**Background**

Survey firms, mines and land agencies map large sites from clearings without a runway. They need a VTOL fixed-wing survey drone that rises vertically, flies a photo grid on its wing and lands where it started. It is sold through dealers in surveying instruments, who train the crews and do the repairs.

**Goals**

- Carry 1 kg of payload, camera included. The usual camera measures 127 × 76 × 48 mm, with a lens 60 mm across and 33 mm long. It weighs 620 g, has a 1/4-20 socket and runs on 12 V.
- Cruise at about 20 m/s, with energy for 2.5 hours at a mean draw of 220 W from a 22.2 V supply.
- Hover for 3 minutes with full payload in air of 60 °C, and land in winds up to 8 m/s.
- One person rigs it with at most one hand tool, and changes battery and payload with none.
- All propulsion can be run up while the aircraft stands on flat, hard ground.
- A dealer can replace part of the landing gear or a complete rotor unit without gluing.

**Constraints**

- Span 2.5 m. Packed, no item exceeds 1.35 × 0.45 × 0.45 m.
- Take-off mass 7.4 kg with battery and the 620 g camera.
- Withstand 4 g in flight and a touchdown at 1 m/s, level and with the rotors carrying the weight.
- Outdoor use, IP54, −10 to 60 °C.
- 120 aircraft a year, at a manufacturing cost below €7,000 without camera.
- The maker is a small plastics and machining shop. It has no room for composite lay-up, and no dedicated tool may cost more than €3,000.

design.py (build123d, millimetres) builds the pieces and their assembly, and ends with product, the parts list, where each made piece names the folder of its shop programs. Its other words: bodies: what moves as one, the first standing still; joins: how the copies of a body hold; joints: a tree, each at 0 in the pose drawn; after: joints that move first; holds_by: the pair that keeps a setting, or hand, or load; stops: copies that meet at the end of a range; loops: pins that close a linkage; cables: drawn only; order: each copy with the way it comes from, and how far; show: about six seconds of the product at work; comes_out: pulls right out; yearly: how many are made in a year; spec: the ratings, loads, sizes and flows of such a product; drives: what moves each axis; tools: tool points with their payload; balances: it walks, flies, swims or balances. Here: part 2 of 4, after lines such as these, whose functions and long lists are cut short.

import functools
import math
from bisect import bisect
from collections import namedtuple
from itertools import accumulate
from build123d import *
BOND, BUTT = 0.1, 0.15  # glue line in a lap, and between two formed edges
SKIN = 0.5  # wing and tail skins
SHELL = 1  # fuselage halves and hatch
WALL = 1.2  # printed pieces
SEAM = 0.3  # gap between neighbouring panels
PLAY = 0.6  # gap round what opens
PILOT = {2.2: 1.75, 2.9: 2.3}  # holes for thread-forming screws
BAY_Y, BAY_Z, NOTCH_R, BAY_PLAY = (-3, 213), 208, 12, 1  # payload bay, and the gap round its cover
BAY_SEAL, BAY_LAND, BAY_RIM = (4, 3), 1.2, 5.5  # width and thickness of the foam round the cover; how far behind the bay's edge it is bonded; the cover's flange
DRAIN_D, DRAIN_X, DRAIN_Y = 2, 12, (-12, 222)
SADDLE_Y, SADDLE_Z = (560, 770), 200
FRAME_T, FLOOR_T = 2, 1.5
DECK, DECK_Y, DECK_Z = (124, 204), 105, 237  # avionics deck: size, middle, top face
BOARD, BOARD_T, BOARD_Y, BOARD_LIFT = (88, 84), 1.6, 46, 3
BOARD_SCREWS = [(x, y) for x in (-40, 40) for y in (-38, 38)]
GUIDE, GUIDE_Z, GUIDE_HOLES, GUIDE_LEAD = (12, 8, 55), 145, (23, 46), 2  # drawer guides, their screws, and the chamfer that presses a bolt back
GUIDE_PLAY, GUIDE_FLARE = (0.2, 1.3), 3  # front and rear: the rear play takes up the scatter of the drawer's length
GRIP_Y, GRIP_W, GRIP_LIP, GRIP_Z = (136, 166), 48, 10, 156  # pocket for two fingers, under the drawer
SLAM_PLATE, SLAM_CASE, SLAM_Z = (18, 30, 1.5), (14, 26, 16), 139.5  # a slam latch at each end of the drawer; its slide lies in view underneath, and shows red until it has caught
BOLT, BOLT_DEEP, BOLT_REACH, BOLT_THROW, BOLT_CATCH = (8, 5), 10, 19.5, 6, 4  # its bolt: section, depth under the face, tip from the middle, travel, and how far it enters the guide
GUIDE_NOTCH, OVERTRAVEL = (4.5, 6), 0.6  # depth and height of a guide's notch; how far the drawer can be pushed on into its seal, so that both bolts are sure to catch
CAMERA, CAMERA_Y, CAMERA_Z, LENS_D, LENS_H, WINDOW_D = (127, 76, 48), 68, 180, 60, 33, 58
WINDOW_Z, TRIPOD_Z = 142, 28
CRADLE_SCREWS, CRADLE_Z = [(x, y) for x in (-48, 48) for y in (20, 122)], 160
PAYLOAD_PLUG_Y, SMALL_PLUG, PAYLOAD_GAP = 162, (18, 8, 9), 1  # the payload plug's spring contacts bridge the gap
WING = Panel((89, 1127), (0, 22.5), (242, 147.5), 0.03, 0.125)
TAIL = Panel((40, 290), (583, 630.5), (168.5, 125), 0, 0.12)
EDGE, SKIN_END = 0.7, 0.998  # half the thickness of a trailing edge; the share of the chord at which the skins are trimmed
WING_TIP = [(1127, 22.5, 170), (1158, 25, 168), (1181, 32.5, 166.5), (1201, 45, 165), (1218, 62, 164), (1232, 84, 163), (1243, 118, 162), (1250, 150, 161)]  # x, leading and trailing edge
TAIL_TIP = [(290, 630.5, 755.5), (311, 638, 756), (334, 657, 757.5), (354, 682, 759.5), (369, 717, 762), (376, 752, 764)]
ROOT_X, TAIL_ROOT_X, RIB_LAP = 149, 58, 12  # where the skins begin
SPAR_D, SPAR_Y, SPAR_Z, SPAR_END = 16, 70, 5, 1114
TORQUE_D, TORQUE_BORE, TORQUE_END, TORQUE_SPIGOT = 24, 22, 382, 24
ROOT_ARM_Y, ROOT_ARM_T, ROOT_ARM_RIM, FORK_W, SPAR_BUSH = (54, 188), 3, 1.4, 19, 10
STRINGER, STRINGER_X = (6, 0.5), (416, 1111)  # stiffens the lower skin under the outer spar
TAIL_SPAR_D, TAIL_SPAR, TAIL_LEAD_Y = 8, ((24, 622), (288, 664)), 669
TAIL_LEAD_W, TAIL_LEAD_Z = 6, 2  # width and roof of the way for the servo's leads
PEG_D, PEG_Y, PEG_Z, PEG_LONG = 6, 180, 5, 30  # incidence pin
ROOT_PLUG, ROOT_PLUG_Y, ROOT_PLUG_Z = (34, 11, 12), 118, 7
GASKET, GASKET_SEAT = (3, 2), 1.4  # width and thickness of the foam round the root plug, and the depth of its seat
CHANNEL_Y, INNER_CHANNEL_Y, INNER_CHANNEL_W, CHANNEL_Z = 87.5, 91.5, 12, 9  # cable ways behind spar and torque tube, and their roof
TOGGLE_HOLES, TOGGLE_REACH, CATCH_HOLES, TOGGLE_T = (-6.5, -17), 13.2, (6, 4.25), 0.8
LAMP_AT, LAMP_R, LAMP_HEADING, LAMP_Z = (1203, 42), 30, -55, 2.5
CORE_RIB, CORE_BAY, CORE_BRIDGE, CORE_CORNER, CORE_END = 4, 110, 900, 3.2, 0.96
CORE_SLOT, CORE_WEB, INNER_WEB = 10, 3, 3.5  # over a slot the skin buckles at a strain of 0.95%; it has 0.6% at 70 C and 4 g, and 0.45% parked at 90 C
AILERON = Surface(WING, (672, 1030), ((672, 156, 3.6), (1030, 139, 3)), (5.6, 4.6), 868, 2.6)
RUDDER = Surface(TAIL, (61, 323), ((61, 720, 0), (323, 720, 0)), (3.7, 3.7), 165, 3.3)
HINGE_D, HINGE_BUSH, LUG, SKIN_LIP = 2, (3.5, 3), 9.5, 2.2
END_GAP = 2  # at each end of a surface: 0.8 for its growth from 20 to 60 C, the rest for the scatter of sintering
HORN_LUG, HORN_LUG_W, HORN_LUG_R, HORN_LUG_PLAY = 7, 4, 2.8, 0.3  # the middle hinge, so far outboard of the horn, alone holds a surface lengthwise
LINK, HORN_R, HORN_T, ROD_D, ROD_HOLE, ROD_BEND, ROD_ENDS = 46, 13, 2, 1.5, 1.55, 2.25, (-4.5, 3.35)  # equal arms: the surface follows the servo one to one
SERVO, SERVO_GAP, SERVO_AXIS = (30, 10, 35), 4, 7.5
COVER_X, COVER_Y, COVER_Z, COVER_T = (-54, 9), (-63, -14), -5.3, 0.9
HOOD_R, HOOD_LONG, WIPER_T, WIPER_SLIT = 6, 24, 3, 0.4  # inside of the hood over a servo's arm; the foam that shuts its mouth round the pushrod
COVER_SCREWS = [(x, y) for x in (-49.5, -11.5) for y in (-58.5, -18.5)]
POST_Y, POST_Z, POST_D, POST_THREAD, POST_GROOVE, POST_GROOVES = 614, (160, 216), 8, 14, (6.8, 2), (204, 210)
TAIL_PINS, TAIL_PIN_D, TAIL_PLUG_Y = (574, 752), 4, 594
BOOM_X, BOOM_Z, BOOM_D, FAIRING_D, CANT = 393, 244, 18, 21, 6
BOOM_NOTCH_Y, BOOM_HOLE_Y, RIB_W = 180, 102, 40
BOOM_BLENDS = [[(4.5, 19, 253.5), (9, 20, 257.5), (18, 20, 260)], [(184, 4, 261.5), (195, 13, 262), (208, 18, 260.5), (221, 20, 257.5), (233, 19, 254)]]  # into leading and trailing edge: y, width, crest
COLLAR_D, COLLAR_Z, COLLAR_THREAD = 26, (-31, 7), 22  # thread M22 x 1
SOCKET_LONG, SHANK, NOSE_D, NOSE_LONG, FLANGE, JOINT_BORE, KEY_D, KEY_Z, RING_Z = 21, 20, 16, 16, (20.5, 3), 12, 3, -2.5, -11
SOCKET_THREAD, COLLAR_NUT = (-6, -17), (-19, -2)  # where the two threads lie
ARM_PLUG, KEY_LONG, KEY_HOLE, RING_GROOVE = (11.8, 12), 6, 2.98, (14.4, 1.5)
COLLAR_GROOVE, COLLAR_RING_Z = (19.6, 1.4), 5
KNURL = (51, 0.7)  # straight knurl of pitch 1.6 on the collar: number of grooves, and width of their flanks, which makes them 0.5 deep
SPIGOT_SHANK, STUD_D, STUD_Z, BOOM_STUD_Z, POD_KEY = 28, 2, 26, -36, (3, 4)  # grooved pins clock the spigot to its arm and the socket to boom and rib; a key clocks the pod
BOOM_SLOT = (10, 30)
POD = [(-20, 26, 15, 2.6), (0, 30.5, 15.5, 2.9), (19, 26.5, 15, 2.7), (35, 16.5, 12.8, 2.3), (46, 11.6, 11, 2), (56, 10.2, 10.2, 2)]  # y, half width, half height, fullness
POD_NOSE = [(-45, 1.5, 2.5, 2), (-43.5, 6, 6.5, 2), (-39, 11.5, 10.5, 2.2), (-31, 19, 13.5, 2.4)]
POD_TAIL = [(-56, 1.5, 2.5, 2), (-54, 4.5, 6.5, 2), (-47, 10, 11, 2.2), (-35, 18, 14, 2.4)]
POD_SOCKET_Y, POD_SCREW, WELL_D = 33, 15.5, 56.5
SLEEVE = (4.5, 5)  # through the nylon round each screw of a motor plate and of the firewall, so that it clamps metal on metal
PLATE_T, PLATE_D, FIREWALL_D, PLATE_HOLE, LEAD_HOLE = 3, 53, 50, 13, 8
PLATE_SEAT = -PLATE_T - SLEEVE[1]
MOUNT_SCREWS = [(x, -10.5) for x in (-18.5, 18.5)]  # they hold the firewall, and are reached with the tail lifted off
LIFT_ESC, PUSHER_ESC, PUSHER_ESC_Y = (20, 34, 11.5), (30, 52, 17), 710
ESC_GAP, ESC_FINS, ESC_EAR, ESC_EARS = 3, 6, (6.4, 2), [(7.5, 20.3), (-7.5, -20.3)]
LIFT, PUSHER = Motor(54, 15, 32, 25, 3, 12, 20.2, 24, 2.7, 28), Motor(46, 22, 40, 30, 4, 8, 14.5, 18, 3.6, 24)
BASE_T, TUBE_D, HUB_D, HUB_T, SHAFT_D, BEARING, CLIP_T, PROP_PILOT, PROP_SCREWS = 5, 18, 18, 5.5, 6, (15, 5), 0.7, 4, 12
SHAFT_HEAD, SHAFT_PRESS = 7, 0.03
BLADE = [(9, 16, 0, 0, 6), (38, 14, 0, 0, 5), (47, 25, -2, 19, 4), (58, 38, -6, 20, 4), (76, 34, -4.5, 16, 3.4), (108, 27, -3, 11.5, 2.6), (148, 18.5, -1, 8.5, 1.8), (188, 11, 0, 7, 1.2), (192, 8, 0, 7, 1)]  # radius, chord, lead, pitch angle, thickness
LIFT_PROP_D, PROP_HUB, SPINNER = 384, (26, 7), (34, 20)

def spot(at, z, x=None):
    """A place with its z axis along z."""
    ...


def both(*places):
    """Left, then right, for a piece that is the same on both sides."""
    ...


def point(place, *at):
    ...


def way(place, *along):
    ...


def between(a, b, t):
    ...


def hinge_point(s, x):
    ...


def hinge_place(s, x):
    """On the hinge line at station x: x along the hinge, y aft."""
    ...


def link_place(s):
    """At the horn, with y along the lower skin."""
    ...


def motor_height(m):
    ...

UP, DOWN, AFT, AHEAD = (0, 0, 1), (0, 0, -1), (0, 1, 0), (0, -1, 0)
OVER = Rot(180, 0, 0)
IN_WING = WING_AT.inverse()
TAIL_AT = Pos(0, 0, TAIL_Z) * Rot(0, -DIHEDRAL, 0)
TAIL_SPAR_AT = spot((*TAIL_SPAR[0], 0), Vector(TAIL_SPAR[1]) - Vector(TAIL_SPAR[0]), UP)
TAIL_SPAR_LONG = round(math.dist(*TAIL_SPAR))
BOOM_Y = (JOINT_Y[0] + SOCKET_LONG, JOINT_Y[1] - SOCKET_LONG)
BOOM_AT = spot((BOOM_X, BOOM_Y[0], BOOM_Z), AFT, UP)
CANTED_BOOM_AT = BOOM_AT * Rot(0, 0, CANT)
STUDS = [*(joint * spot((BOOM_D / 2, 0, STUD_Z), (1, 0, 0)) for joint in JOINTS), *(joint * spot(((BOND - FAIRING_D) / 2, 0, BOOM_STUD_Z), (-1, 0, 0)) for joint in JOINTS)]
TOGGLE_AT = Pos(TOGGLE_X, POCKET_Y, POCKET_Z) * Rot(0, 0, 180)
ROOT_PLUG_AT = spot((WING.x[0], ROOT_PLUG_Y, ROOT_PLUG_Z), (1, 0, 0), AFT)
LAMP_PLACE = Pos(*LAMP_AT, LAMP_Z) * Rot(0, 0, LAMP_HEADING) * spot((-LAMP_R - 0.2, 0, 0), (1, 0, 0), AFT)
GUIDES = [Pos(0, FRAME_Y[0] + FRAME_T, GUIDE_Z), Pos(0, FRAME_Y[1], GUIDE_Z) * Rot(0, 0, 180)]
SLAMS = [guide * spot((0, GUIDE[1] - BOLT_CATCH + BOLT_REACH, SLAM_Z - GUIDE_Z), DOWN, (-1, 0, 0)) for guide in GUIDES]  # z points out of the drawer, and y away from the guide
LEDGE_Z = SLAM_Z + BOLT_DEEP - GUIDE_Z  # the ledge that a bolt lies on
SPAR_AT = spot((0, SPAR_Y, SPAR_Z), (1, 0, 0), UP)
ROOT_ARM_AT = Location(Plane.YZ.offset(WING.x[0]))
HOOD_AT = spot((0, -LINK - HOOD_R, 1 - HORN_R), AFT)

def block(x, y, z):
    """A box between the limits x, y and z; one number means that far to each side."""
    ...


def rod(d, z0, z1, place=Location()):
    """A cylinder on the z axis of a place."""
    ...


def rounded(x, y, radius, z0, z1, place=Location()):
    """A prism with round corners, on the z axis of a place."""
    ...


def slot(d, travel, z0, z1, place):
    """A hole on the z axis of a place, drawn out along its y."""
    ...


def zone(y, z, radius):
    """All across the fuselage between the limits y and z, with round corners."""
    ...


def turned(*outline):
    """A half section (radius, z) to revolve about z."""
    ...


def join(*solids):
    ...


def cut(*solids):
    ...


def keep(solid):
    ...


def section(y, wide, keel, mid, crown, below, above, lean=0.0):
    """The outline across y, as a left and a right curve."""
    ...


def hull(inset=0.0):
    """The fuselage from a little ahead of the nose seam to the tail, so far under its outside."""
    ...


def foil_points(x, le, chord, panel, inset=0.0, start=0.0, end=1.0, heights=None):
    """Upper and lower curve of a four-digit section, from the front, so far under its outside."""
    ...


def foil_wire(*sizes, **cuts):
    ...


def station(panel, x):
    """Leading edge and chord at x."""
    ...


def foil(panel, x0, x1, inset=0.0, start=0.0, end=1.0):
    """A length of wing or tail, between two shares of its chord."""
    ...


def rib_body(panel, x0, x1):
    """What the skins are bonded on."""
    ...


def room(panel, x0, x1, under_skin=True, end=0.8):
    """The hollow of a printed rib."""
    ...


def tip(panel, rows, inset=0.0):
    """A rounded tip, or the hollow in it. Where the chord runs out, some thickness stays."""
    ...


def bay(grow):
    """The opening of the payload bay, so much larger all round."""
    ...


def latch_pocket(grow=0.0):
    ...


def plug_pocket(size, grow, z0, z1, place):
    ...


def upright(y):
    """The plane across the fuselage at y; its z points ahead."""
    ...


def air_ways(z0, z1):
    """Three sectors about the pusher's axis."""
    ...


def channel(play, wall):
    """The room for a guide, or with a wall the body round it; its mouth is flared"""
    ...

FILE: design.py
def make_belly_cover():
    lens, grip = Pos(0, CAMERA_Y), (-GRIP_W / 2, GRIP_W / 2)
    plate, body = ([size / 2 for size in sizes[:2]] for sizes in (SLAM_PLATE, SLAM_CASE))
    with BuildPart() as cover:
        add(bay(-BAY_PLAY))
        cut(hull(WALL) & bay(-BAY_PLAY - WALL), hull(BAY_RIM) & block(100, (BAY_Y[0] + BAY_PLAY + WALL, BAY_Y[1] - BAY_PLAY - WALL), 300))
        join(*(place * channel(play, WALL) for place, play in zip(GUIDES, GUIDE_PLAY)))
        join(*(rod(7, 100, CRADLE_Z, Pos(x, y)) for x, y in CRADLE_SCREWS), rod(WINDOW_D + 3, 100, WINDOW_Z + 2, lens))
        for place in SLAMS:  # the cover lies on the plate of each latch
            join(place * block(plate[0] + 1.5, plate[1] + 1.5, (-SLAM_PLATE[2] - 2, 5)), place * block(body[0] + BOND + WALL, body[1] + BOND + WALL + 0.5, (1 - BOLT_DEEP, 0)))
        join(rounded((grip[0] - WALL, grip[1] + WALL), (GRIP_Y[0] - WALL, GRIP_Y[1] + WALL), 6, 100, GRIP_Z + WALL))
        keep(bay(-BAY_PLAY))
        keep(hull())
        for place in SLAMS:
            cut(plug_pocket(SLAM_PLATE, SEAM, -SLAM_PLATE[2], 9, place), plug_pocket(SLAM_CASE, BOND, -SLAM_CASE[2] - 1, 0, place), place * block(BOLT[0] / 2 + 0.5, (-BOLT_REACH, 0), (-BOLT_DEEP - BOLT[1] - 0.5, 0.5 - BOLT_DEEP)))
        cut(*(place * channel(play, 0) for place, play in zip(GUIDES, GUIDE_PLAY)), rod(DRAIN_D, 100, WINDOW_Z, Pos(DRAIN_X, 10)))
        cut(rounded(grip, GRIP_Y, 5, 100, GRIP_Z) & hull(2), rounded(grip, (GRIP_Y[0], GRIP_Y[1] - GRIP_LIP), 5, 100, GRIP_Z))
        cut(*(rod(PILOT[2.9], CRADLE_Z - 9.5, 170, Pos(x, y)) for x, y in CRADLE_SCREWS), rod(WINDOW_D - 4, 100, 150, lens), rod(WINDOW_D + 0.3, WINDOW_Z, 150, lens))
    return cover.part


def make_bay_seal():
    """Foam tape under the rails and down both bulkheads, all round the cover, at its free thickness"""
    with BuildPart() as seal:
        add(bay(BAY_LAND))
        join(block(100, (BAY_Y[0] - BAY_LAND, BAY_Y[1] + BAY_LAND), (100, BAY_Z - NOTCH_R / 2)))
        cut(bay(BAY_LAND - BAY_SEAL[1]))
        keep(hull(SHELL + SEAM))
        cut(hull(SHELL + SEAM + BAY_SEAL[0]))
    return seal.part


def make_camera_cradle():
    """The payload module: a tray on four feet, with a tower for its plug."""
    wide, y0, y1 = CAMERA[0] / 2 + 0.5, CAMERA_Y - CAMERA[1] / 2 - 0.5, CAMERA_Y + CAMERA[1] / 2
    plug_top, plug, flank = DECK_Z - FLOOR_T - 1 - PAYLOAD_GAP, Pos(0, PAYLOAD_PLUG_Y), SMALL_PLUG[0] / 2 + 1.4
    with BuildPart() as cradle:
        add(rounded((-wide - WALL, wide + WALL), (11, 172), 8, CAMERA_Z - WALL, CAMERA_Z + 24))
        cut(rounded((-wide, wide), (11 + WALL, 172 - WALL), 8 - WALL, CAMERA_Z, 250))
        join(block(wide + 0.5, (y0 - WALL, y0), (CAMERA_Z - 1, CAMERA_Z + 12)), block(wide + 0.5, (y1, y1 + WALL), (CAMERA_Z - 1, CAMERA_Z + 24)), block(14, (y1, y1 + 3), (CAMERA_Z - 1, CAMERA_Z + 36)))
        join(*(rod(9.5, CRADLE_Z, CAMERA_Z, Pos(x, y)) for x, y in CRADLE_SCREWS), plug_pocket(SMALL_PLUG, 1.4, CAMERA_Z - 1, plug_top, plug))
        cut(*(rod(d, z, 250, Pos(x, y)) for x, y in CRADLE_SCREWS for d, z in ((3.2, 100), (7, CRADLE_Z + 2))), rod(LENS_D + 3, 100, 250, Pos(0, CAMERA_Y)))
        cut(plug_pocket(SMALL_PLUG, BOND, plug_top - SMALL_PLUG[2], 250, plug), plug_pocket(SMALL_PLUG, -1, CAMERA_Z, 250, plug), plug * block(5.5, 12, (CAMERA_Z + 18, CAMERA_Z + 40)))
        cut(rod(6.6, y1 - 1, y1 + 5, spot((0, 0, CAMERA_Z + TRIPOD_Z), AFT)))  # 1/4-20 tripod screw
        cut(*(rounded((x - 10, x + 10), (y0 + 10, y1 - 10), 6, 100, CAMERA_Z + 1) for x in (-47, 47)), rounded((-36, 36), (y1 + 8, PAYLOAD_PLUG_Y - 10), 6, 100, CAMERA_Z + 1))
        join(*(block((side * flank, side * (flank - WALL)), (y1, 172), (CAMERA_Z - WALL, CAMERA_Z + 19)) for side in (-1, 1)))  # two ribs hold the tower upright against the contacts' springs
    return cradle.part


def make_drawer_guide():
    """A bolt of the drawer catches in its notch"""
    with BuildPart() as guide:
        Box(*GUIDE, align=(Align.CENTER, Align.MIN, Align.MIN))
        chamfer(guide.edges().group_by(Axis.Z)[0].sort_by(Axis.Y)[-1], GUIDE_LEAD)
        cut(block(GUIDE[0], (GUIDE[1] - GUIDE_NOTCH[0], GUIDE[1]), (LEDGE_Z, LEDGE_Z + GUIDE_NOTCH[1])))
        with Locations(*(spot((0, 0, z), AHEAD) for z in GUIDE_HOLES)):
            Hole(3 / 2)  # M3
    return guide.part


def make_power_board():
    with BuildPart() as board:
        with BuildSketch():
            Rectangle(*BOARD)
            with Locations(*BOARD_SCREWS):
                Circle(3.2 / 2, mode=Mode.SUBTRACT)
        extrude(amount=BOARD_T)
    return board.part


# ======== Skins, cores and control surfaces of wing and tail
def skin(panel, x0, x1, side, openings=()):
    """side 1 is the upper skin, -1 the lower. Openings: place, limits x and y."""
    with BuildPart() as sheet:
        add(foil(panel, x0, x1, end=SKIN_END))
        cut(foil(panel, x0 - 1, x1 + 1, SKIN))
        keep(block(2000, (-10, RUDDER.hinge[0][1] - SKIN_LIP), (side * BUTT / 2, side * 40)))
        cut(*(rounded(x, y, 2, -40, 40, place) for place, x, y in openings))
    return sheet.part


def in_plan(place):
    """The place laid flat, as seen from above."""
    along = way(place, 1, 0, 0)
    return spot((place.position.X, place.position.Y, 0), UP, (along.X, along.Y, 0))


def servo_window(s):
    return in_plan(link_place(s)), (COVER_X[0] - PLAY, COVER_X[1] + PLAY), (COVER_Y[0] - PLAY, COVER_Y[1] + PLAY + 0.3)


def surface_long(s):
    return math.dist(*s.hinge)


AILERON_NOTCH = in_plan(hinge_place(AILERON, AILERON.x[0])), (-END_GAP - SEAM, surface_long(AILERON) + END_GAP + SEAM), (-SKIN_LIP, 54)
BOOM_NOTCH = Location(), (BOOM_X - FAIRING_D / 2 - SEAM, BOOM_X + FAIRING_D / 2 + SEAM), (BOOM_NOTCH_Y - SEAM, 230)
SKINS = {"wing top": (WING, ROOT_X + SEAM, WING.x[1] - SEAM, 1, [BOOM_NOTCH, AILERON_NOTCH]),
         "wing inner": (WING, ROOT_X + SEAM, BOOM_NOTCH[1][0], -1, []),
         "wing outer": (WING, BOOM_NOTCH[1][1], WING.x[1] - SEAM, -1, [AILERON_NOTCH, servo_window(AILERON)]),
         "tail top": (TAIL, TAIL_ROOT_X + SEAM, TAIL.x[1] - SEAM, 1, []),
         "tail bottom": (TAIL, TAIL_ROOT_X + SEAM, TAIL.x[1] - SEAM, -1, [servo_window(RUDDER)])}


@functools.cache
def make_left_wing_top_skin():
    return skin(*SKINS["wing top"])


@functools.cache
def make_left_wing_inner_skin():
    return skin(*SKINS["wing inner"])


@functools.cache
def make_left_wing_outer_skin():
    return skin(*SKINS["wing outer"])


@functools.cache
def make_left_tail_top_skin():
    return skin(*SKINS["tail top"])


@functools.cache
def make_left_tail_bottom_skin():
    return skin(*SKINS["tail bottom"])


def share(panel, x, f):
    le, chord = station(panel, x)
    return le + f * chord


Field = namedtuple("Field", "start end pitch count")  # slots side by side: the centre line of the first, and the step in y to the next
Way = namedtuple("Way", "x y wide roof")  # a channel along the span, open downward
Core = namedtuple("Core", "panel x end tube spar ways fields room")  # its ends, its share of the chord, diameter and place of the tube in its groove


def fields(x0, x1, first, last, web=CORE_WEB):
    """Slots in the bays between the ribs of a core. They begin along the line first(x), and stop short of last(x)."""
    count, r, found = max(round((x1 - x0) / CORE_BAY), 1), CORE_SLOT / 2, []
    half = round((x1 - x0) / count - CORE_RIB) / 2 - r
    for k in range(count):
        ends = [round(between(x0, x1, (k + 0.5) / count)) + side * half for side in (-1, 1)]
        wide = min((last(x) - first(x) for x in ends), key=abs)
        start, end = (Vector(x, first(x) + math.copysign(r, wide)) for x in ends)
        found.append(Field(start, end, math.copysign(CORE_SLOT + web, wide), int((abs(wide) + web) // (CORE_SLOT + web))))
    return found


def servo_room(s):
    """The corners of what the hinge rail and the servo tray take out of a core."""
    root, rail, front = HORN_LUG - horn_lug(s), -s.nose[0] - 9, COVER_Y[0] - 3.5
    (a, b), (c, d) = (root - LUG - 1, root + surface_long(s) + LUG + 1), (COVER_X[0] - 5, COVER_X[1] + 5)
    return [point(in_plan(link_place(s)), *at) for at in ((a, 60), (a, rail), (c, rail), (c, front), (d, front), (d, rail), (b, rail), (b, 60))]

def core_sizes(name):
    """A foam core, routed from block. Both skins are bonded on its nose, which so backs their seam.
    The shop's foam is three times as dense as PMI, so the cores have slots"""
    half = CORE_RIB / 2
    if name == "tail":
        x0, x1 = TAIL_ROOT_X + 8 + SEAM, TAIL.x[1] - 8 - SEAM
        beside = lambda side: lambda x: between(TAIL_SPAR[0][1], TAIL_SPAR[1][1], (x - TAIL_SPAR[0][0]) / (TAIL_SPAR[1][0] - TAIL_SPAR[0][0])) + side * (TAIL_SPAR_D / 2 + 0.2 + CORE_WEB)
        rail, tray = lambda x: RUDDER.hinge[0][1] - RUDDER.nose[0] - 9 - CORE_WEB, (RUDDER.horn + COVER_X[0] - 5, RUDDER.horn + COVER_X[1] + 5)
        lead_way = lambda side: lambda x: TAIL_LEAD_Y + side * (TAIL_LEAD_W / 2 + CORE_WEB)
        slots = [*fields(x0 + half, x1 - half, beside(-1), lambda x: share(TAIL, x, 0.035)), *fields(x0 + half, tray[0] - half, beside(1), lead_way(-1)),
                 *fields(x0 + half, tray[0] - half, lead_way(1), rail), *fields(tray[1] + half, x1 - half, beside(1), rail)]
        return Core(TAIL, (x0, x1), 0.75, TAIL_SPAR_D, TAIL_SPAR_AT, [Way((x0 - 5, tray[0] + 5), TAIL_LEAD_Y, TAIL_LEAD_W, TAIL_LEAD_Z)], slots, servo_room(RUDDER))
    nose, edge = lambda x: share(WING, x, 0.025), lambda x: share(WING, x, CORE_END) - 5
    if name == "inner":
        x0, x1 = ROOT_X + RIB_LAP + SEAM, BOOM_X - RIB_W / 2 - SEAM
        ahead, behind = lambda x: SPAR_Y - TORQUE_D / 2 - BOND - INNER_WEB, lambda x: INNER_CHANNEL_Y + INNER_CHANNEL_W / 2 + INNER_WEB
        slots = [*fields(x0 + half, x1 - half, ahead, nose, INNER_WEB), *fields(x0 + half, x1 - half, behind, edge, INNER_WEB)]
        return Core(WING, (x0, x1), CORE_END, TORQUE_D, SPAR_AT, [Way((x0 - 8, x1 + 8), INNER_CHANNEL_Y, INNER_CHANNEL_W, CHANNEL_Z)], slots, None)
    x0, x1, room_ = BOOM_X + RIB_W / 2 + SEAM, SPAR_END, servo_room(AILERON)
    ahead, behind = lambda x: SPAR_Y - SPAR_D / 2 - BOND - CORE_WEB, lambda x: CHANNEL_Y + CORE_SLOT / 2 + CORE_WEB
    rail = lambda x: hinge_point(AILERON, x).Y - AILERON.nose[0] - 9 - CORE_WEB
    bays = ((x0, room_[1].X, edge), (room_[1].X - CORE_RIB, room_[3].X, rail), (room_[5].X, room_[7].X + CORE_RIB, rail), (room_[7].X, x1, edge))
    slots = [*fields(x0 + half, x1 - half, ahead, nose), *(field for a, b, last in bays for field in fields(a + half, b - half, behind, last)),
             Field(Vector(CORE_BRIDGE, SPAR_Y), Vector(x1 + 8, SPAR_Y), 0, 1)]  # toward the tip no foam is left over the spar
    return Core(WING, (x0, x1), CORE_END, SPAR_D, SPAR_AT, [Way((x0 - 8, x1 + 8), CHANNEL_Y, CORE_SLOT, CHANNEL_Z)], slots, room_)


def core(name):
    c = core_sizes(name)
    with BuildPart() as foam:
        add(foil(c.panel, *c.x, SKIN + BOND, 0, c.end))
        cut(rod(c.tube + 2 * BOND, 0, 1200, c.spar) + c.spar * block((-40, 0), c.tube / 2 + BOND, (0, 1200)))  # the groove
        cut(*(block(w.x, (w.y - w.wide / 2, w.y + w.wide / 2), (-20, w.roof)) for w in c.ways))
        with BuildSketch():
            if c.room:
                fillet(Polygon(*((p.X, p.Y) for p in c.room), align=None).vertices(), CORE_CORNER)
            for f in c.fields:
                with Locations(*((f.start + f.end) / 2 + Vector(0, k * f.pitch) for k in range(f.count))):
                    SlotCenterPoint((0, 0), (f.end - f.start) / 2, CORE_SLOT)
        extrude(amount=40, both=True, mode=Mode.SUBTRACT)
    return foam.part


@functools.cache
def make_left_inner_core():
    return core("inner")


@functools.cache
def make_left_outer_core():
    return core("outer")


@functools.cache
def make_left_tail_core():
    return core("tail")


def surface_section(s, end, inset=0.0):
    """A round nose about the hinge line and two flanks to the trailing edge."""
    x, place = s.x[end], hinge_place(s, s.x[end])
    edge = (place.inverse() * Pos(x, share(s.panel, x, 1), 0)).position
    r, long, tail = s.nose[end] - inset, math.hypot(edge.Y, edge.Z) * (0.74 if inset else 1), 0.5 if inset else EDGE
    a = math.asin((r - tail) / long)
    upper, lower = Vector(0, r * math.sin(a), r * math.cos(a)), Vector(0, r * math.sin(a), -r * math.cos(a))
    outline = [Edge.make_three_point_arc(upper, (0, -r, 0), lower), Edge.make_line(lower, (0, long, -tail)), Edge.make_line((0, long, -tail), (0, long, tail)), Edge.make_line((0, long, tail), upper)]
    return place * Pos((2 * end - 1) * inset, 0, 0) * Rot(math.degrees(math.atan2(edge.Z, edge.Y)), 0, 0) * Wire(outline)


def horn_lug(s):
    """How far along the hinge line the middle hinge lies."""
    return (hinge_point(s, s.horn) - hinge_point(s, s.x[0])).length + HORN_LUG


def horn_hole(s):
    return link_place(s) * spot((0, 0, -HORN_R), (1, 0, 0))


def control_surface(s):
    root, axis, long, lug = hinge_place(s, s.x[0]), hinge_axis(s), surface_long(s), horn_lug(s)
    notch = HORN_LUG_W / 2 + HORN_LUG_PLAY
    with BuildPart() as surface:
        add(Solid.make_loft([surface_section(s, end) for end in (0, 1)], ruled=True))
        cut(Solid.make_loft([surface_section(s, end, 0.85) for end in (0, 1)], ruled=True) - root * block((lug - notch - 1, lug + notch + 1), (-9, HORN_LUG_R + 1.6), 9))
        for a, b in ((0, 6), (lug - HORN_LUG - 4, lug + HORN_LUG), (long - 6, long)):  # seats of the hinge rod
            join(rod(2 * between(*s.nose, b / long) - 0.8, a, b, axis))
        with BuildSketch(Plane(link_place(s) * Location(Plane.YZ))):
            with Locations((0, -HORN_R)):
                Circle(2.6)
            with Locations((8.5, -2.9)):
                Rectangle(11, 0.6)
            make_hull()
        extrude(amount=HORN_T / 2, both=True)
        cut(rod(ROD_HOLE, -HORN_T, HORN_T, horn_hole(s)), root * block((lug - notch, lug + notch), (-9, HORN_LUG_R + 0.6), 7))
        cut(rod(HINGE_D + 0.2, -1, long + 1, axis), rod(1.5, 0, 9, hinge_place(s, s.horn) * spot((0, 0, 0), AHEAD)))  # the rod is bonded through this hole, and only here
        cut(*(rod(4, z - 2, z + 2, root * spot((0, s.nose[0] + 3, -s.hinge[0][2] / 4), (1, 0, 0))) for z in (0, long)))  # the powder leaves at both ends
    return surface.part


@functools.cache
def make_left_aileron():
    return control_surface(AILERON)


@functools.cache
def make_left_ruddervator():
    return control_surface(RUDDER)


def tray_ribs():
    """Where they stand, from the front of the servo to its rear."""
    return [-LINK - SERVO_AXIS + between(-0.8, SERVO[0] + 0.8, k / 3) for k in range(4)]


def servo_tray(s):
    """Floor, pocket and screw bosses for a servo, four ribs under the top skin and two to the hinge rail; not yet cut to the aerofoil."""
    x0, y0, y1 = COVER_X[0] + 2, -LINK - SERVO_AXIS, -LINK - SERVO_AXIS + SERVO[0]
    with BuildPart() as tray:
        add(block((COVER_X[0] - 4, COVER_X[1] + 4), (COVER_Y[0] - 2.5, -s.nose[0] - 1.5), (-9, COVER_Z + 1.7)))
        join(block((x0 - 1.4, 7.5), (y0 - 1.4, y1 + 1.4), (-6, SERVO[1] / 2 + 1.2)), *(rod(5.4, -6, 2.5, Pos(x, y)) for x, y in COVER_SCREWS))
        join(*(block((x0 - 1.4, 7.5), (y - WALL / 2, y + WALL / 2), (0, 20)) for y in tray_ribs()))
        join(*(block((x, x + WALL), (y1, -s.nose[0] - 1.5), (-6, 3)) for x in (x0 - 1.4, 6.3)))
    return link_place(s) * tray.part


def servo_seat(s):
    """What is taken from the tray: the land of the cover, the pocket for servo and plug, room for the arm and the leads."""
    x0, x1, y0, y1, roof = COVER_X[0] + 2, -SERVO_GAP, -LINK - SERVO_AXIS, -LINK - SERVO_AXIS + SERVO[0], SERVO[1] / 2 + 0.1
    ribs = tray_ribs()
    return [link_place(s) * solid for solid in (
        block((COVER_X[0] - 0.3, COVER_X[1] + 0.3), (COVER_Y[0] - 0.3, COVER_Y[1] + 0.3), (-12, COVER_Z)), block((x0, x1 + 0.2), (y0 - 0.2, y1 + 0.2), (-12, roof)),
        block((x1, 6), (y0 - 0.2, y1 - 10), (-12, roof)), block((x0 - 3, x0 + 9), (y0 - 1.6, y0 + 6), (0, roof)),
        *(block((x1 - SERVO[2] + 4, x1 - 4), (a + 2.5, b - 2.5), 20) for a, b in zip(ribs, ribs[1:])), *(rod(PILOT[2.2], -8, 4, Pos(x, y)) for x, y in COVER_SCREWS))]


def cove(s, back, x0, x1, deep=120):
    """All behind a line that lies so far ahead of the surface's nose."""
    ends = [(x, -between(*s.nose, x / surface_long(s)) - back) for x in (x0, x1)]
    return hinge_place(s, s.x[0]) * Solid.extrude(Face(Wire.make_polygon([(*p, -40) for p in (*ends, (x1, deep), (x0, deep))])), (0, 0, 80))


def hinge_axis(s):
    return hinge_place(s, s.x[0]) * spot((0, 0, 0), (1, 0, 0), UP)


def hinge_bushes(s):
    """The places of the three bushes; z points into the lug."""
    return [hinge_axis(s) * place for place in (Pos(0, 0, -END_GAP) * OVER, Pos(0, 0, horn_lug(s) - HORN_LUG_W / 2), Pos(0, 0, surface_long(s) + END_GAP))]


def middle_lug(s):
    ends = horn_lug(s) - HORN_LUG_W / 2, horn_lug(s) + HORN_LUG_W / 2
    return rod(2 * HORN_LUG_R, *ends, hinge_axis(s)) + hinge_place(s, s.x[0]) * block(ends, (-s.nose[0] - 1.5, 0), HORN_LUG_R - 0.1)


def hinge_bores(s):
    """Seats of the bushes, and the way of the rod, which goes in from the root."""
    return rod(HINGE_D + 0.4, -40, surface_long(s) + LUG - 1.2, hinge_axis(s)), *(rod(HINGE_BUSH[0] + BOND, -1, HINGE_BUSH[1], place) for place in hinge_bushes(s))


@functools.cache
def make_left_servo_cover():
    """With a hood over the servo's arm."""
    with BuildPart() as cover:
        add(rounded(COVER_X, COVER_Y, 2, COVER_Z - COVER_T, COVER_Z))
        for r, top, rear, mode in ((HOOD_R + COVER_T, COVER_Z, HOOD_LONG, Mode.ADD), (HOOD_R, 0, HOOD_LONG + 1, Mode.SUBTRACT)):
            with BuildPart(mode=mode):
                with Locations(HOOD_AT.position):
                    Sphere(r)
                join(rod(2 * r, 0, top + HORN_R - 1, Pos(HOOD_AT.position)), rod(2 * r, 0, rear, HOOD_AT), Pos(HOOD_AT.position) * block(r, (0, rear), (0, top + HORN_R - 1)))
                keep(block(20, 100, (-40, top)))
        cut(*(rod(2.4, -9, 0, Pos(x, y)) for x, y in COVER_SCREWS), block((2, 20), (-28.5, 0), (-8, 0)))  # the corner is cut away to pass the pushrod
    return cover.part


def make_pushrod_wiper():
    """Bonded in the mouth of a hood; x points to the wing. Its slit lets the pushrod in"""
    high, eye = COVER_Z - HOOD_AT.position.Z, (-HORN_R - HOOD_AT.position.Z + 0.5, ROD_ENDS[1])
    with BuildPart() as foam:
        with BuildSketch():
            Circle(HOOD_R)
            Rectangle(high, 2 * HOOD_R, align=(Align.MIN, Align.CENTER))
            with Locations(eye):
                SlotCenterToCenter(1, ROD_D, mode=Mode.SUBTRACT)  # the pushrod rises as the arm swings
                Rectangle(2 * high, WIPER_SLIT, align=(Align.MIN, Align.CENTER), mode=Mode.SUBTRACT)
        extrude(amount=WIPER_T)
    return foam.part


def make_pushrod():
    """Wire with both ends bent into the arms"""
    tip_z, out = ROD_ENDS
    with BuildPart() as wire:
        with BuildLine():
            path = FilletPolyline((0, 0, tip_z), (0, 0, out), (LINK, 0, out), (LINK, 0, tip_z), radius=ROD_BEND)
        with BuildSketch(Plane.XY.offset(tip_z)):
            Circle(ROD_D / 2)
        sweep(path=path)
    return wire.part


# ======== Wing
def root_arm_blank(grow, z0, z1):
    """The root's section, so far under its outside that the rib keeps a rim; drawn flat."""
    x = WING.x[0]
    with BuildPart() as blank:
        with BuildSketch(Plane.XY.offset(z0)):
            add(Plane(ROOT_ARM_AT).to_local_coords(Face(foil_wire(x, *station(WING, x), WING, ROOT_ARM_RIM - grow, 0.1, 0.9))))
            with Locations((sum(ROOT_ARM_Y) / 2, 0)):
                Rectangle(ROOT_ARM_Y[1] - ROOT_ARM_Y[0] + 2 * grow, 80, mode=Mode.INTERSECT)
            fillet(vertices(), 2 + grow)
        extrude(amount=z1 - z0)
    return blank.part


def make_root_arm():
    """Bonded into the face of the root rib. Its fork grips the torque tube, and its far end holds the incidence pin"""
    with BuildPart() as arm:
        add(root_arm_blank(0, 0, ROOT_ARM_T))
        with BuildSketch():
            with Locations((SPAR_Y, SPAR_Z)):
                Circle(TORQUE_D / 2 + BOND)
                Rectangle(FORK_W, 40, align=(Align.CENTER, Align.MAX))
            with Locations((ROOT_PLUG_Y, ROOT_PLUG_Z)):
                RectangleRounded(ROOT_PLUG[0] + 2 * SEAM, ROOT_PLUG[1] + 2 * SEAM, 1)
            with Locations((PEG_Y, PEG_Z)):
                Circle((PEG_D + BOND) / 2)
        extrude(amount=ROOT_ARM_T, mode=Mode.SUBTRACT)
    return arm.part


def make_spar_bush():
    """Bonded between spar and torque tube at both ends of the joiner's seat"""
    with BuildPart() as bush:
        add(tube(TORQUE_BORE - 2 * BOND, SPAR_D + 2 * BOND, SPAR_BUSH))
        chamfer(bush.edges().filter_by(GeomType.CIRCLE), 0.5)
    return bush.part


@functools.cache
def make_left_root_rib():
    root, end, peg = WING.x[0], ROOT_X + RIB_LAP, spot((0, PEG_Y, PEG_Z), (1, 0, 0))
    screws = [TOGGLE_AT * Pos(x, 0, 0) for x in TOGGLE_HOLES]
    with BuildPart() as rib:
        add(foil(WING, root, ROOT_X))
        join(rib_body(WING, ROOT_X - 2, end))
        cut(room(WING, root + 1.5, ROOT_X - 3, False, 0.9), room(WING, ROOT_X - 4, end + 1))
        with BuildPart():  # sleeve and web for the torque tube, seats for arm, pin, plug and latch
            join(rod(TORQUE_D + 2.8, root + 0.5, end, SPAR_AT), block((root + 0.5, end), (SPAR_Y - 0.8, SPAR_Y + 0.8), 40), rod(PEG_D + 3.5, root + 0.5, root + 17, peg))
            join(block((root + 0.5, root + ROOT_ARM_T + BOND + WALL), (ROOT_ARM_Y[0] - 2, ROOT_ARM_Y[1] + 2), 40))
            join(plug_pocket(ROOT_PLUG, 1.4, 0.5, ROOT_PLUG[2] + WALL, ROOT_PLUG_AT), latch_pocket(WALL), *(rod(5.5, -6.5, -0.5, place) for place in screws))
            keep(foil(WING, root + 0.5, end, 0.8, 0.01, 0.9))
        cut(latch_pocket(), rod(TORQUE_D + 0.2, 80, end + 1, SPAR_AT), rod(PEG_D + 0.15, 80, root + PEG_LONG / 2, peg), *(rod(PILOT[2.2], -8, 1, place) for place in screws))
        cut(plug_pocket(ROOT_PLUG, BOND, -1, ROOT_PLUG[2], ROOT_PLUG_AT), plug_pocket(ROOT_PLUG, -1.5, 0, 20, ROOT_PLUG_AT))
        cut(ROOT_ARM_AT * root_arm_blank(2 * BOND, -1, ROOT_ARM_T + BOND), SPAR_AT * block((-20, 0), 4, (ROOT_X, end + 1)))  # the skin is bonded on the tube itself
    return rib.part


def gasket(plug):
    with BuildPart() as foam:
        with BuildSketch():
            RectangleRounded(plug[0] + 2 * GASKET[0], plug[1] + 2 * GASKET[0], 2)
            RectangleRounded(*plug[:2], 1, mode=Mode.SUBTRACT)
        extrude(amount=GASKET[1])
    return foam.part


def make_root_gasket():
    return gasket(ROOT_PLUG)


def boom_slot(low, high, wall=0.0):
    """Where the leads enter the boom"""
    return slot(BOOM_SLOT[0] - 2 * wall, BOOM_SLOT[1] - BOOM_SLOT[0], low, high, spot((0, 0, BOOM_HOLE_Y - BOOM_Y[0]), (1, 0, 0), AFT))


def boom_blend(rows):
    """Ellipses that stand in the lower half of the boom's fairing."""
    foot = BOOM_Z - FAIRING_D / 2 + 2
    with BuildPart() as blend:
        for y, wide, crest in rows:
            with BuildSketch(upright(y)):
                with Locations((BOOM_X, (crest + foot) / 2)):
                    Ellipse(wide / 2, (crest - foot) / 2)
        loft()
    return IN_WING * blend.part


@functools.cache
def make_left_boom_rib():
    """Holds the boom under the spar, and fairs it into the wing. Its hub ends in a spigot for the torque tube, which places it along the spar; the skins set its incidence."""
    x0, x1, boom, long = BOOM_X - RIB_W / 2, BOOM_X + RIB_W / 2, IN_WING * BOOM_AT, BOOM_Y[1] - BOOM_Y[0]
    half, hub = FAIRING_D / 2, TORQUE_D + 2.8
    with BuildPart() as rib:
        add(rib_body(WING, x0, x1))
        cut(room(WING, x0 - 1, BOOM_X - 0.6), room(WING, BOOM_X + 0.6, x1 + 1))
        with BuildPart():  # flush with the skins, underneath and at the trailing edge
            add(foil(WING, BOOM_X - half, BOOM_X + half))
            keep(block(500, 300, (-40, -BOND)) + rounded((BOOM_X - half, BOOM_X + half), (BOOM_NOTCH_Y, 260), 2 - SEAM, -1, 40))
            cut(foil(WING, x0, x1, 1.2, 0.02, 0.75))
        with BuildPart():  # the hub, on a foot along the boom
            join(rod(hub, x0 + 0.5, BOOM_X + half - 1, SPAR_AT), SPAR_AT * block((-20, 0), (-hub / 2 - 0.5, hub / 2 + 6), (BOOM_X - half + 1.5, BOOM_X + half - 1.5)))
            keep(foil(WING, x0, x1, 0.9, 0.01, 0.9))
        join(rod(FAIRING_D - 0.1, 0, long, boom), boom * block((0, 9), half - 0.3, (22, 150)), rod(SPAR_D + 2.4, x0 + 0.5, x1 - 0.5, SPAR_AT))
        join(boom_blend(BOOM_BLENDS[0]) & block(500, 300, (-40, -0.5)), boom_blend(BOOM_BLENDS[1]))
        cut(rod(TORQUE_D + 0.2, x0 - 1, TORQUE_END + BOND, SPAR_AT), SPAR_AT * block((-20, 0), 6, (x0 - 1, TORQUE_END + BOND)))
        join(rod(TORQUE_BORE - 0.2, TORQUE_END - TORQUE_SPIGOT, TORQUE_END + 1, SPAR_AT))
        cut(rod(BOOM_D + 0.2, -1, long + 1, boom), rod(SPAR_D + 0.2, TORQUE_END - TORQUE_SPIGOT - 1, x1 + 1, SPAR_AT), IN_WING * CANTED_BOOM_AT * boom_slot(0, 50))
        cut(*(rod(STUD_D + SEAM, -5, 1, IN_WING * place) for place in STUDS[4::2]))
        cut(rod(7, x0, x1, spot((0, CHANNEL_Y + 1, SPAR_Z + 1), (1, 0, 0))), *(rod(d, x0, x1, spot((0, y, z), (1, 0, 0))) for y, z, d in ((38, 7, 12), (124, 9, 10))))
    return rib.part


def stringer_place():
    """On the lower skin under the spar; x runs along the span."""
    def under_spar(x):
        le, chord = station(WING, x)
        lower = foil_points(x, le, chord, WING, SKIN + BOND, (SPAR_Y - le) / chord, (SPAR_Y + 1 - le) / chord)[1]
        return lower[0], lower[-1] - lower[0]

    (start, aft), (end, _) = map(under_spar, STRINGER_X)
    return spot(start, (end - start).cross(aft), end - start)


@functools.cache
def make_left_aileron_frame():
    """Hinge rail, hinge lugs and servo tray"""
    s, long = AILERON, surface_long(AILERON)
    with BuildPart() as frame:
        add(cove(s, 8, -LUG, long + LUG))
        cut(room(WING, s.x[0] - 20, s.x[1] + 20) - cove(s, 2, -20, long + 20) - cove(s, 9, horn_lug(s) - 2, horn_lug(s) + 2))
        join(servo_tray(s))
        keep(rib_body(WING, s.x[0] - 20, s.x[1] + 20))
        join(link_place(s) * block(COVER_X, COVER_Y, (COVER_Z, COVER_Z + 1.5)))
        cut(cove(s, 0.8, -END_GAP, long + END_GAP), *servo_seat(s))
        join(middle_lug(s))
        cut(*hinge_bores(s))
    return frame.part


def lamp_cut(grow=0.0):
    return rod(2 * (LAMP_R + grow), -20, 30, Pos(LAMP_AT))


@functools.cache
def make_left_wing_tip():
    seam, spar = WING.x[1], SPAR_AT
    with BuildPart() as shell:
        add(tip(WING, WING_TIP))
        join(rib_body(WING, SPAR_END + SEAM, seam + 2))
        cut((tip(WING, WING_TIP[:-2], 1) & block((seam + 3, 1300), 300, 40)) - lamp_cut(1.5), room(WING, SPAR_END + SEAM + WALL, seam + 4, end=0.75))
        join(rod(SPAR_D - 2.2, SPAR_END - 14, SPAR_END + 1, spar))  # enters the spar
        cut(rod(SPAR_D - 4.4, SPAR_END - 15, SPAR_END + 4, spar), rod(6, SPAR_END - 1, SPAR_END + 4, spot((0, CHANNEL_Y, SPAR_Z), (1, 0, 0))))
        cut(lamp_cut(BOND), rod(6, -1.2, 2, LAMP_PLACE), rod(4.5, -8, 0, LAMP_PLACE))
    return shell.part


@functools.cache
def make_left_lamp_lens():
    with BuildPart() as lens:
        add(tip(WING, WING_TIP))
        keep(lamp_cut())
        cut(rod(6.4, -1, 9, LAMP_PLACE))  # clear of the lamp
    return lens.part


# ======== Tail
@functools.cache
def make_left_tail_frame():
    """Root, hinge rail, servo tray and tip of a tail panel; the skins lie between root and tip."""
    s, long, seam = RUDDER, surface_long(RUDDER), TAIL.x[1]
    in_tail = TAIL_AT.inverse()
    with BuildPart() as frame:
        add(cove(s, 8, -5, seam - s.x[0]))
        cut(room(TAIL, 30, seam + 5) - cove(s, 2, -20, long) - cove(s, 9, horn_lug(s) - 2, horn_lug(s) + 2))
        join(servo_tray(s), block((TAIL_ROOT_X - 2, TAIL_ROOT_X + 8), 900, 40), block((seam - 8, seam + 2), 900, 40))
        keep(rib_body(TAIL, 50, seam + 1))
        join(link_place(s) * block(COVER_X, COVER_Y, (COVER_Z, COVER_Z + 1.5)), foil(TAIL, 15, TAIL_ROOT_X) - in_tail * hull(-BOND), tip(TAIL, TAIL_TIP))
        with BuildPart(mode=Mode.SUBTRACT):  # hollows in root and tip
            join(room(TAIL, 20, TAIL_ROOT_X + 9) - in_tail * hull(-BOND - WALL), room(TAIL, seam - 9, seam + 4), tip(TAIL, TAIL_TIP[:-2], 1) & block((seam + 3, 400), 900, 40))
            cut(cove(s, 2, -40, long + 13), rod(TAIL_SPAR_D + 2.4, 0, TAIL_SPAR_LONG + 1.5, TAIL_SPAR_AT), TAIL_SPAR_AT * block(20, WALL / 2, (0, TAIL_SPAR_LONG + 1.5)))
        cut(cove(s, 0.8, -END_GAP, long + END_GAP), *servo_seat(s))
        join(middle_lug(s))
        cut(*hinge_bores(s))
        cut(rod(TAIL_SPAR_D + 0.2, 0, TAIL_SPAR_LONG + 0.2, TAIL_SPAR_AT), rod(6, 20, TAIL_ROOT_X, spot((0, TAIL_LEAD_Y, 0), (1, 0, 0))))
    return frame.part


def make_tail_saddle():
    """The top of the tail cone, which carries both panels and lifts off with them."""
    (front, rear), plug = SADDLE_Y, Pos(0, TAIL_PLUG_Y)
    spars = both(TAIL_AT * TAIL_SPAR_AT)
    with BuildPart() as saddle:
        add(zone((front + PLAY, rear - PLAY), (SADDLE_Z + SEAM, 260), NOTCH_R - SEAM))
        cut(hull(WALL) & zone((front + PLAY + WALL, rear - PLAY - WALL), (SADDLE_Z + SEAM + WALL, 260), NOTCH_R - SEAM - WALL))
        join(block(20, (front + NOTCH_R, rear - NOTCH_R), (SADDLE_Z, SADDLE_Z + 1)))  # seats and sockets
        join(*(rod(TAIL_SPAR_D + 3, -1.5, 30, place) & block(80, 900, (SADDLE_Z + 1, 300)) for place in spars), block(50, (TAIL_SPAR[0][1] + 1, TAIL_SPAR[0][1] + 3), (SADDLE_Z + 1, 260)))
        join(rod(POST_D + 4, SADDLE_Z, 260, Pos(0, POST_Y)), plug_pocket(SMALL_PLUG, 1.4, SADDLE_Z, SADDLE_Z + SMALL_PLUG[2] + WALL, plug), *(rod(TAIL_PIN_D + 4, SADDLE_Z, SADDLE_Z + 10, Pos(0, y)) for y in TAIL_PINS))
        keep(hull())
        cut(*(rod(TAIL_SPAR_D + 0.2, 0, 50, place) for place in spars), rod(POST_D + 0.15, 160, POST_Z[1], Pos(0, POST_Y)), *(rod(TAIL_PIN_D + 0.15, 160, SADDLE_Z + 8, Pos(0, y)) for y in TAIL_PINS))
        cut(plug_pocket(SMALL_PLUG, BOND, 160, SADDLE_Z + SMALL_PLUG[2], plug), plug_pocket(SMALL_PLUG, -1.2, 160, SADDLE_Z + 12, plug), rod(8, 610, 640, spot((13, 0, 220), AFT)), rod(8, 610, 640, spot((-13, 0, 220), AFT)))
        cut(*(rod(6, 30, 50, place) for place in both(TAIL_AT * spot((0, TAIL_LEAD_Y, 0), (1, 0, 0)))), rounded((-13, 13), (650, 745), 8, 160, SADDLE_Z + 3))
    return saddle.part


def make_tail_post():
    """Tapped M5 from below. Its screw seats on its end and laps over the deck, so that neither glue nor nylon bears the preload; the glue keys into its grooves."""
    long, r = POST_Z[1] - POST_Z[0], POST_D / 2
    with BuildPart() as post:
        revolve(turned((2.5, 0), (r - 0.4, 0), (r, 0.4), (r, long - 0.6), (r - 0.6, long), (0, long), (0, POST_THREAD + 4.25), (2.1, POST_THREAD + 3), (2.1, POST_THREAD), (2.5, POST_THREAD)), Axis.Z)
        cut(*(rod(POST_D + 1, 0, POST_GROOVE[1], Pos(0, 0, z - POST_Z[0])) - rod(POST_GROOVE[0], 0, long) for z in POST_GROOVES))
    return post.part


def make_tail_gasket():
    return gasket(SMALL_PLUG)


# ======== Arms. A joint's z points from its face toward the motor, and its x to the key
def stud_holes(z):
    """At each quarter; the grooved pin takes the one that sets the key for its arm."""
    return [rod(STUD_D, -BOOM_D, BOOM_D, spot((0, 0, z), along)) for along in ((1, 0, 0), AFT)]


def make_boom_socket():
    """Bonded into the boom; the collar screws on its M22 x 1 thread"""
    bore, shank, thread = NOSE_D / 2, BOOM_D / 2 - 1.05, COLLAR_THREAD / 2
    end, (begin, stop) = -SOCKET_LONG - SHANK, SOCKET_THREAD
    with BuildPart() as socket:
        revolve(turned((bore + 0.6, 0), (9.7, 0), (10, -0.3), (10, begin + 1), (thread, begin), (thread, stop), (10, stop), (10, -SOCKET_LONG), (shank, -SOCKET_LONG), (shank, end + 0.5), (shank - 0.5, end),
                       (JOINT_BORE / 2, end), (JOINT_BORE / 2, -NOSE_LONG - 1), (bore, -NOSE_LONG - 1), (bore, -1)), Axis.Z)
        with BuildSketch(Plane.YZ):  # slot for the key
            SlotOverall(2 * (KEY_D / 2 + 0.5 - KEY_Z), KEY_D + 0.1, rotation=90)
        extrude(amount=12, mode=Mode.SUBTRACT)
        cut(*stud_holes(BOOM_STUD_Z))
    return socket.part


def make_arm_spigot():
    """Bonded into the arm; its groove takes an O-ring 14 x 1"""
    nose, shank, flange, thick = NOSE_D / 2 - 0.03, BOOM_D / 2 - 1.05, FLANGE[0] / 2, FLANGE[1]
    root, half = RING_GROOVE[0] / 2, RING_GROOVE[1] / 2
    with BuildPart() as spigot:
        revolve(turned((JOINT_BORE / 2, -NOSE_LONG), (nose - 0.5, -NOSE_LONG), (nose, 0.5 - NOSE_LONG), (nose, RING_Z - half), (root, RING_Z - half), (root, RING_Z + half), (nose, RING_Z + half), (nose, 0), (flange, 0),
                       (flange, thick), (shank, thick), (shank, thick + SPIGOT_SHANK - 0.5), (shank - 0.5, thick + SPIGOT_SHANK), (JOINT_BORE / 2, thick + SPIGOT_SHANK)), Axis.Z)
        cut(rod(KEY_HOLE, 0, 12, spot((0, 0, KEY_Z), (1, 0, 0))), *stud_holes(STUD_Z))
    return spigot.part

def make_arm_collar():
    """An O-ring 18 x 1 in its lip drags on the arm, so that it doesn't shake loose"""
    (low, high), r, thread, lip = COLLAR_Z, COLLAR_D / 2, COLLAR_THREAD / 2, BOOM_D / 2 + 0.2
    begin, stop = COLLAR_NUT
    with BuildPart() as collar:
        revolve(turned((thread + 0.6, low), (r - 0.4, low), (r, low + 0.4), (r, high - 1), (r - 1, high), (lip, high), (lip, FLANGE[1]), (thread + 0.2, FLANGE[1]), (thread + 0.2, stop), (thread, stop), (thread, begin), (thread + 0.6, begin)), Axis.Z)
        cut(rod(COLLAR_GROOVE[0], COLLAR_RING_Z - COLLAR_GROOVE[1] / 2, COLLAR_RING_Z + COLLAR_GROOVE[1] / 2))
        with BuildSketch(Plane.XY.offset(begin)):  # the knurl, for a firm hold by hand
            with PolarLocations(r, KNURL[0], 180 / KNURL[0]):
                Rectangle(KNURL[1], KNURL[1], rotation=45)
        extrude(amount=FLANGE[1] - begin, mode=Mode.SUBTRACT)
    return collar.part


def pod(rows):
    """A teardrop round the motor; y points to the wing. Rain runs through it: what lies in it is potted, and the arm's connector seals the arm."""
    body = lambda some, inset: Solid.make_loft([section(y, wide - inset, inset - high, 0, high - inset, full, full) for y, wide, high, full in some])
    arm, posts = spot((0, 0, 0), AFT), [Pos(x, y) for x in (-POD_SCREW, POD_SCREW) for y in (-POD_SCREW, POD_SCREW)]
    with BuildPart() as shell:
        add(body(rows, 0))
        cut(body(rows[2:], 1.4) & block(50, (-80, POD_SOCKET_Y + 8), 50))
        with BuildPart():  # wall round the motor, posts for its plate and socket for the arm
            join(rod(WELL_D + 2.4, -PLATE_T - 1, 30), *(rod(9.6, -30, -PLATE_T, place) for place in posts), rod(BOOM_D + 2.6, POD_SOCKET_Y - 2, POD_SOCKET_Y + 10, arm))
            cut(rod(PLATE_D - 2, -PLATE_T - 2, 0) - [rod(9.6, -30, 0, place) for place in posts])
            keep(body(rows[1:-1], 0.6))
        cut(rod(WELL_D, -PLATE_T, 30), rod(BOOM_D + 0.2, POD_SOCKET_Y, 80, arm), rod(BOOM_D - 4, 20, 80, arm))
        join(block(POD_KEY[0] / 2 - 0.05, (POD_SOCKET_Y - 1, POD_SOCKET_Y + POD_KEY[1] - 0.5), (BOOM_D / 2 - 1.5, BOOM_D / 2 + 0.5)))  # the key
        cut(*(rod(d, -30, z, place) for place in posts for d, z in ((SLEEVE[0] + BOND, 0), (7.4, PLATE_SEAT))), *(rod(4, -30, -12, Pos(0, y)) for y in (-27, 27)))  # the last two drain
        cut(rounded(*((-size / 2 - 0.4, size / 2 + 0.4) for size in LIFT_ESC[:2]), 2.4, -30, PLATE_SEAT))  # window for the controller's fins and the cooling air
    return shell.part


def make_front_pod():
    return pod(POD_NOSE + POD)


def make_rear_pod():
    return pod(POD_TAIL + POD)


def screw_circle(m):
    return [Rot(0, 0, 45 + 90 * k) * Pos(m.circle / 2, 0) for k in range(4)]


def lead_circle(m):
    """One of these holes takes the leads, and three pass cooling air."""
    return [Rot(0, 0, 90 * k) * Pos(m.lead, 0) for k in range(4)]


def make_motor_plate():
    """Carries the motor and its controller"""
    with BuildPart() as plate:
        with BuildSketch():
            Circle(PLATE_D / 2)
            Circle(PLATE_HOLE / 2, mode=Mode.SUBTRACT)
            with PolarLocations(LIFT.lead, 4):
                Circle(LEAD_HOLE / 2, mode=Mode.SUBTRACT)
            with GridLocations(2 * POD_SCREW, 2 * POD_SCREW, 2, 2):
                Circle(3 / 2, mode=Mode.SUBTRACT)  # M3
            with Locations(*ESC_EARS):
                Circle(3 / 2, mode=Mode.SUBTRACT)  # M3
        extrude(amount=-PLATE_T)
        with Locations(*(place * Pos(0, 0, -PLATE_T) * OVER for place in screw_circle(LIFT))):
            CounterSinkHole(3.4 / 2, 6.8 / 2, counter_sink_angle=90)
    return plate.part


def make_firewall():
    with BuildPart() as plate:
        with BuildSketch():
            Circle(FIREWALL_D / 2)
            Circle(PLATE_HOLE / 2, mode=Mode.SUBTRACT)
            with PolarLocations(PUSHER.lead, 4):
                Circle(LEAD_HOLE / 2, mode=Mode.SUBTRACT)
            with Locations(*screw_circle(PUSHER)):
                Circle(4.5 / 2, mode=Mode.SUBTRACT)
            with Locations(*MOUNT_SCREWS):
                Circle(3 / 2, mode=Mode.SUBTRACT)  # M3
        extrude(amount=-PLATE_T)
        cut(*air_ways(-PLATE_T, 0))
    return plate.part


# ======== Outrunner motors, standing on z = 0
def tube_top(m):
    return motor_height(m) - HUB_T - 0.5


def motor_base(m):
    top, seat, wide = tube_top(m), BEARING[0] / 2 + 0.01, BEARING[1]
    with BuildPart() as base:  # two seats for bearings 696
        revolve(turned((seat + 0.3, 0), (m.base / 2, 0), (m.base / 2, BASE_T), (TUBE_D / 2 + 1, BASE_T), (TUBE_D / 2 + 1, BASE_T + 2), (TUBE_D / 2 - 0.02, BASE_T + 2), (TUBE_D / 2 - 0.02, top - 0.3), (TUBE_D / 2 - 0.32, top),
                       (seat + 0.3, top), (seat, top - 0.3), (seat, top - wide), (seat - 1, top - wide), (seat - 1, wide), (seat, wide), (seat, 0.3)), Axis.Z)
        cut(*(rod(m.screw, -1, BASE_T + 1, place) for place in screw_circle(m)), *(rod(LEAD_HOLE, -1, BASE_T + 1, place) for place in lead_circle(m)))
    return base.part


def vent_circle(m):
    return (HUB_D / 2 + m.d / 2 - 1) / 2 + 0.25


def motor_bell(m):
    high, r = motor_height(m), m.d / 2
    under = high - HUB_T
    with BuildPart() as bell:
        revolve(turned((SHAFT_D / 2, under - 0.5), (4.25, under - 0.5), (4.25, under), (r - 1.32, under), (r - 1.02, under + 0.3), (r - 1.02, under + 1.5), (r, under + 1.5), (r, under + 2.3), (r - 0.5, under + 2.8),
                       (HUB_D / 2 + 1, under + 2.8), (HUB_D / 2, high), (SHAFT_HEAD / 2 + 0.05, high), (SHAFT_HEAD / 2 + 0.05, high - 1), (SHAFT_D / 2, high - 1)), Axis.Z)
        with Locations((0, 0, high)):
            with PolarLocations(vent_circle(m), 6, 30):
                Hole(m.vent / 2)
            with GridLocations(PROP_SCREWS, 0, 2, 1):
                Hole(3 / 2)  # M3 at 12, the propeller's standard
    return bell.part


def motor_shaft(m):
    high, r, pilot, press = motor_height(m), SHAFT_D / 2, PROP_PILOT / 2 - 0.01, (SHAFT_D + SHAFT_PRESS) / 2
    with BuildPart() as shaft:  # pressed into the bell; the groove takes an E-clip DIN 6799 5
        revolve(turned((0, -1), (1, -2), (r - 0.3, -2), (r, -1.7), (r, -CLIP_T - 0.1), (2.5, -CLIP_T - 0.1), (2.5, 0), (r, 0), (r, tube_top(m)), (press, tube_top(m) + 0.5), (press, high - 1), (SHAFT_HEAD / 2, high - 1), (SHAFT_HEAD / 2, high - 0.1),
                       (pilot, high - 0.1), (pilot, high + 3.7), (pilot - 0.3, high + 4), (0, high + 4)), Axis.Z)
    return shaft.part


def make_lift_motor_base():
    return motor_base(LIFT)


def make_lift_motor_bell():
    return motor_bell(LIFT)


def make_lift_motor_shaft():
    return motor_shaft(LIFT)


def make_pusher_motor_base():
    return motor_base(PUSHER)


def make_pusher_motor_bell():
    return motor_bell(PUSHER)


def make_pusher_motor_shaft():
    return motor_shaft(PUSHER)


# ======== Bought pieces
def stator(m):
    """Wound teeth on a ring of laminations 0.2 thick."""
    r, low = m.d / 2 - 3, BASE_T + 2
    with BuildPart() as wound:
        with BuildSketch(Plane.XY.offset(low)):
            Circle(r)
            Circle(r - 1.5, mode=Mode.SUBTRACT)
            with PolarLocations(r, m.teeth, 180 / m.teeth):
                Rectangle(5, 1.6, mode=Mode.SUBTRACT)
            Circle(TUBE_D / 2 + 2.5)
            Circle(TUBE_D / 2, mode=Mode.SUBTRACT)
        extrude(amount=m.stack)
        with Locations((0, 0, low + m.stack / 2)):
            with PolarLocations((r + TUBE_D / 2 + 1) / 2, m.teeth):
                Box(r - TUBE_D / 2 - 3.2, m.tooth, m.stack + 3)
    return wound.part


def magnet_ring(m):
    """Many narrow magnets, so that a thin steel ring carries their flux."""
    r, low = m.d / 2, BASE_T + 1
    with BuildPart() as ring:
        add(rod(m.d, low, motor_height(m) - HUB_T + 1.5) - rod(m.d - 2, 0, 60))
        with BuildSketch(Plane.XY.offset(low + 1)):
            Circle(r - 0.9)
            Circle(r - 2.7, mode=Mode.SUBTRACT)
            with PolarLocations(r - 2, m.poles):
                Rectangle(4, 1.8, mode=Mode.SUBTRACT)
        extrude(amount=m.stack)
    return ring.part


def propeller(diameter, wide=1.0, steep=1.0):
    """Two blades that lift toward +z when they turn anticlockwise about it."""
    sections = []
    for r, chord, lead, angle, thick in BLADE:
        arcs = [Edge.make_spline([(0, wide * chord * y, side * thick / 2 * z) for y, z in ((0.5, 0), (0.42, 0.62), (0.18, 1), (-0.2, 0.65), (-0.5, 0))], parameters=[0, 0.6, 1.6, 2.8, 4]) for side in (1, -1)]
        sections.append(Pos(r * diameter / LIFT_PROP_D, 0, PROP_HUB[1] / 2) * Rot(steep * angle, 0, 0) * Pos(0, wide * lead, 0) * Wire(arcs))
    blade = Solid.make_loft(sections, ruled=True)
    with BuildPart() as prop:
        Cylinder(PROP_HUB[0] / 2, PROP_HUB[1], align=(Align.CENTER, Align.CENTER, Align.MIN))
        join(blade, Rot(0, 0, 180) * blade)
        cut(rod(PROP_PILOT, -1, 9), *(rod(3.2, -1, 9, Pos(x, 0)) for x in (-PROP_SCREWS / 2, PROP_SCREWS / 2)))
    return prop.part


def tube(outside, bore, long):
    with BuildPart() as piece:
        with BuildSketch():
            Circle(outside / 2)
            if bore:
                Circle(bore / 2, mode=Mode.SUBTRACT)
        extrude(amount=long)
    return piece.part


def make_boom():
    long, pin = BOOM_Y[1] - BOOM_Y[0], -BOOM_STUD_Z - SOCKET_LONG
    with BuildPart() as boom:
        add(tube(BOOM_D, BOOM_D - 2, long))
        cut(boom_slot(0, 12), *(rod(STUD_D, 0, 12, spot((0, 0, z), (-1, 0, 0))) for z in (pin, long - pin)))
    return boom.part


def make_boom_grommet():
    return boom_slot(6, 11) - boom_slot(5, 12, 0.8)


def arm_tube(long):
    """Drilled for the grooved pin, and notched for the pod's key."""
    with BuildPart() as arm:
        add(tube(BOOM_D, BOOM_D - 2, long))
        cut(rod(STUD_D, 0, 12, spot((0, 0, STUD_Z - FLANGE[1]), (1, 0, 0))), block((0, 12), POD_KEY[0] / 2, (long - POD_KEY[1], long)))
    return arm.part
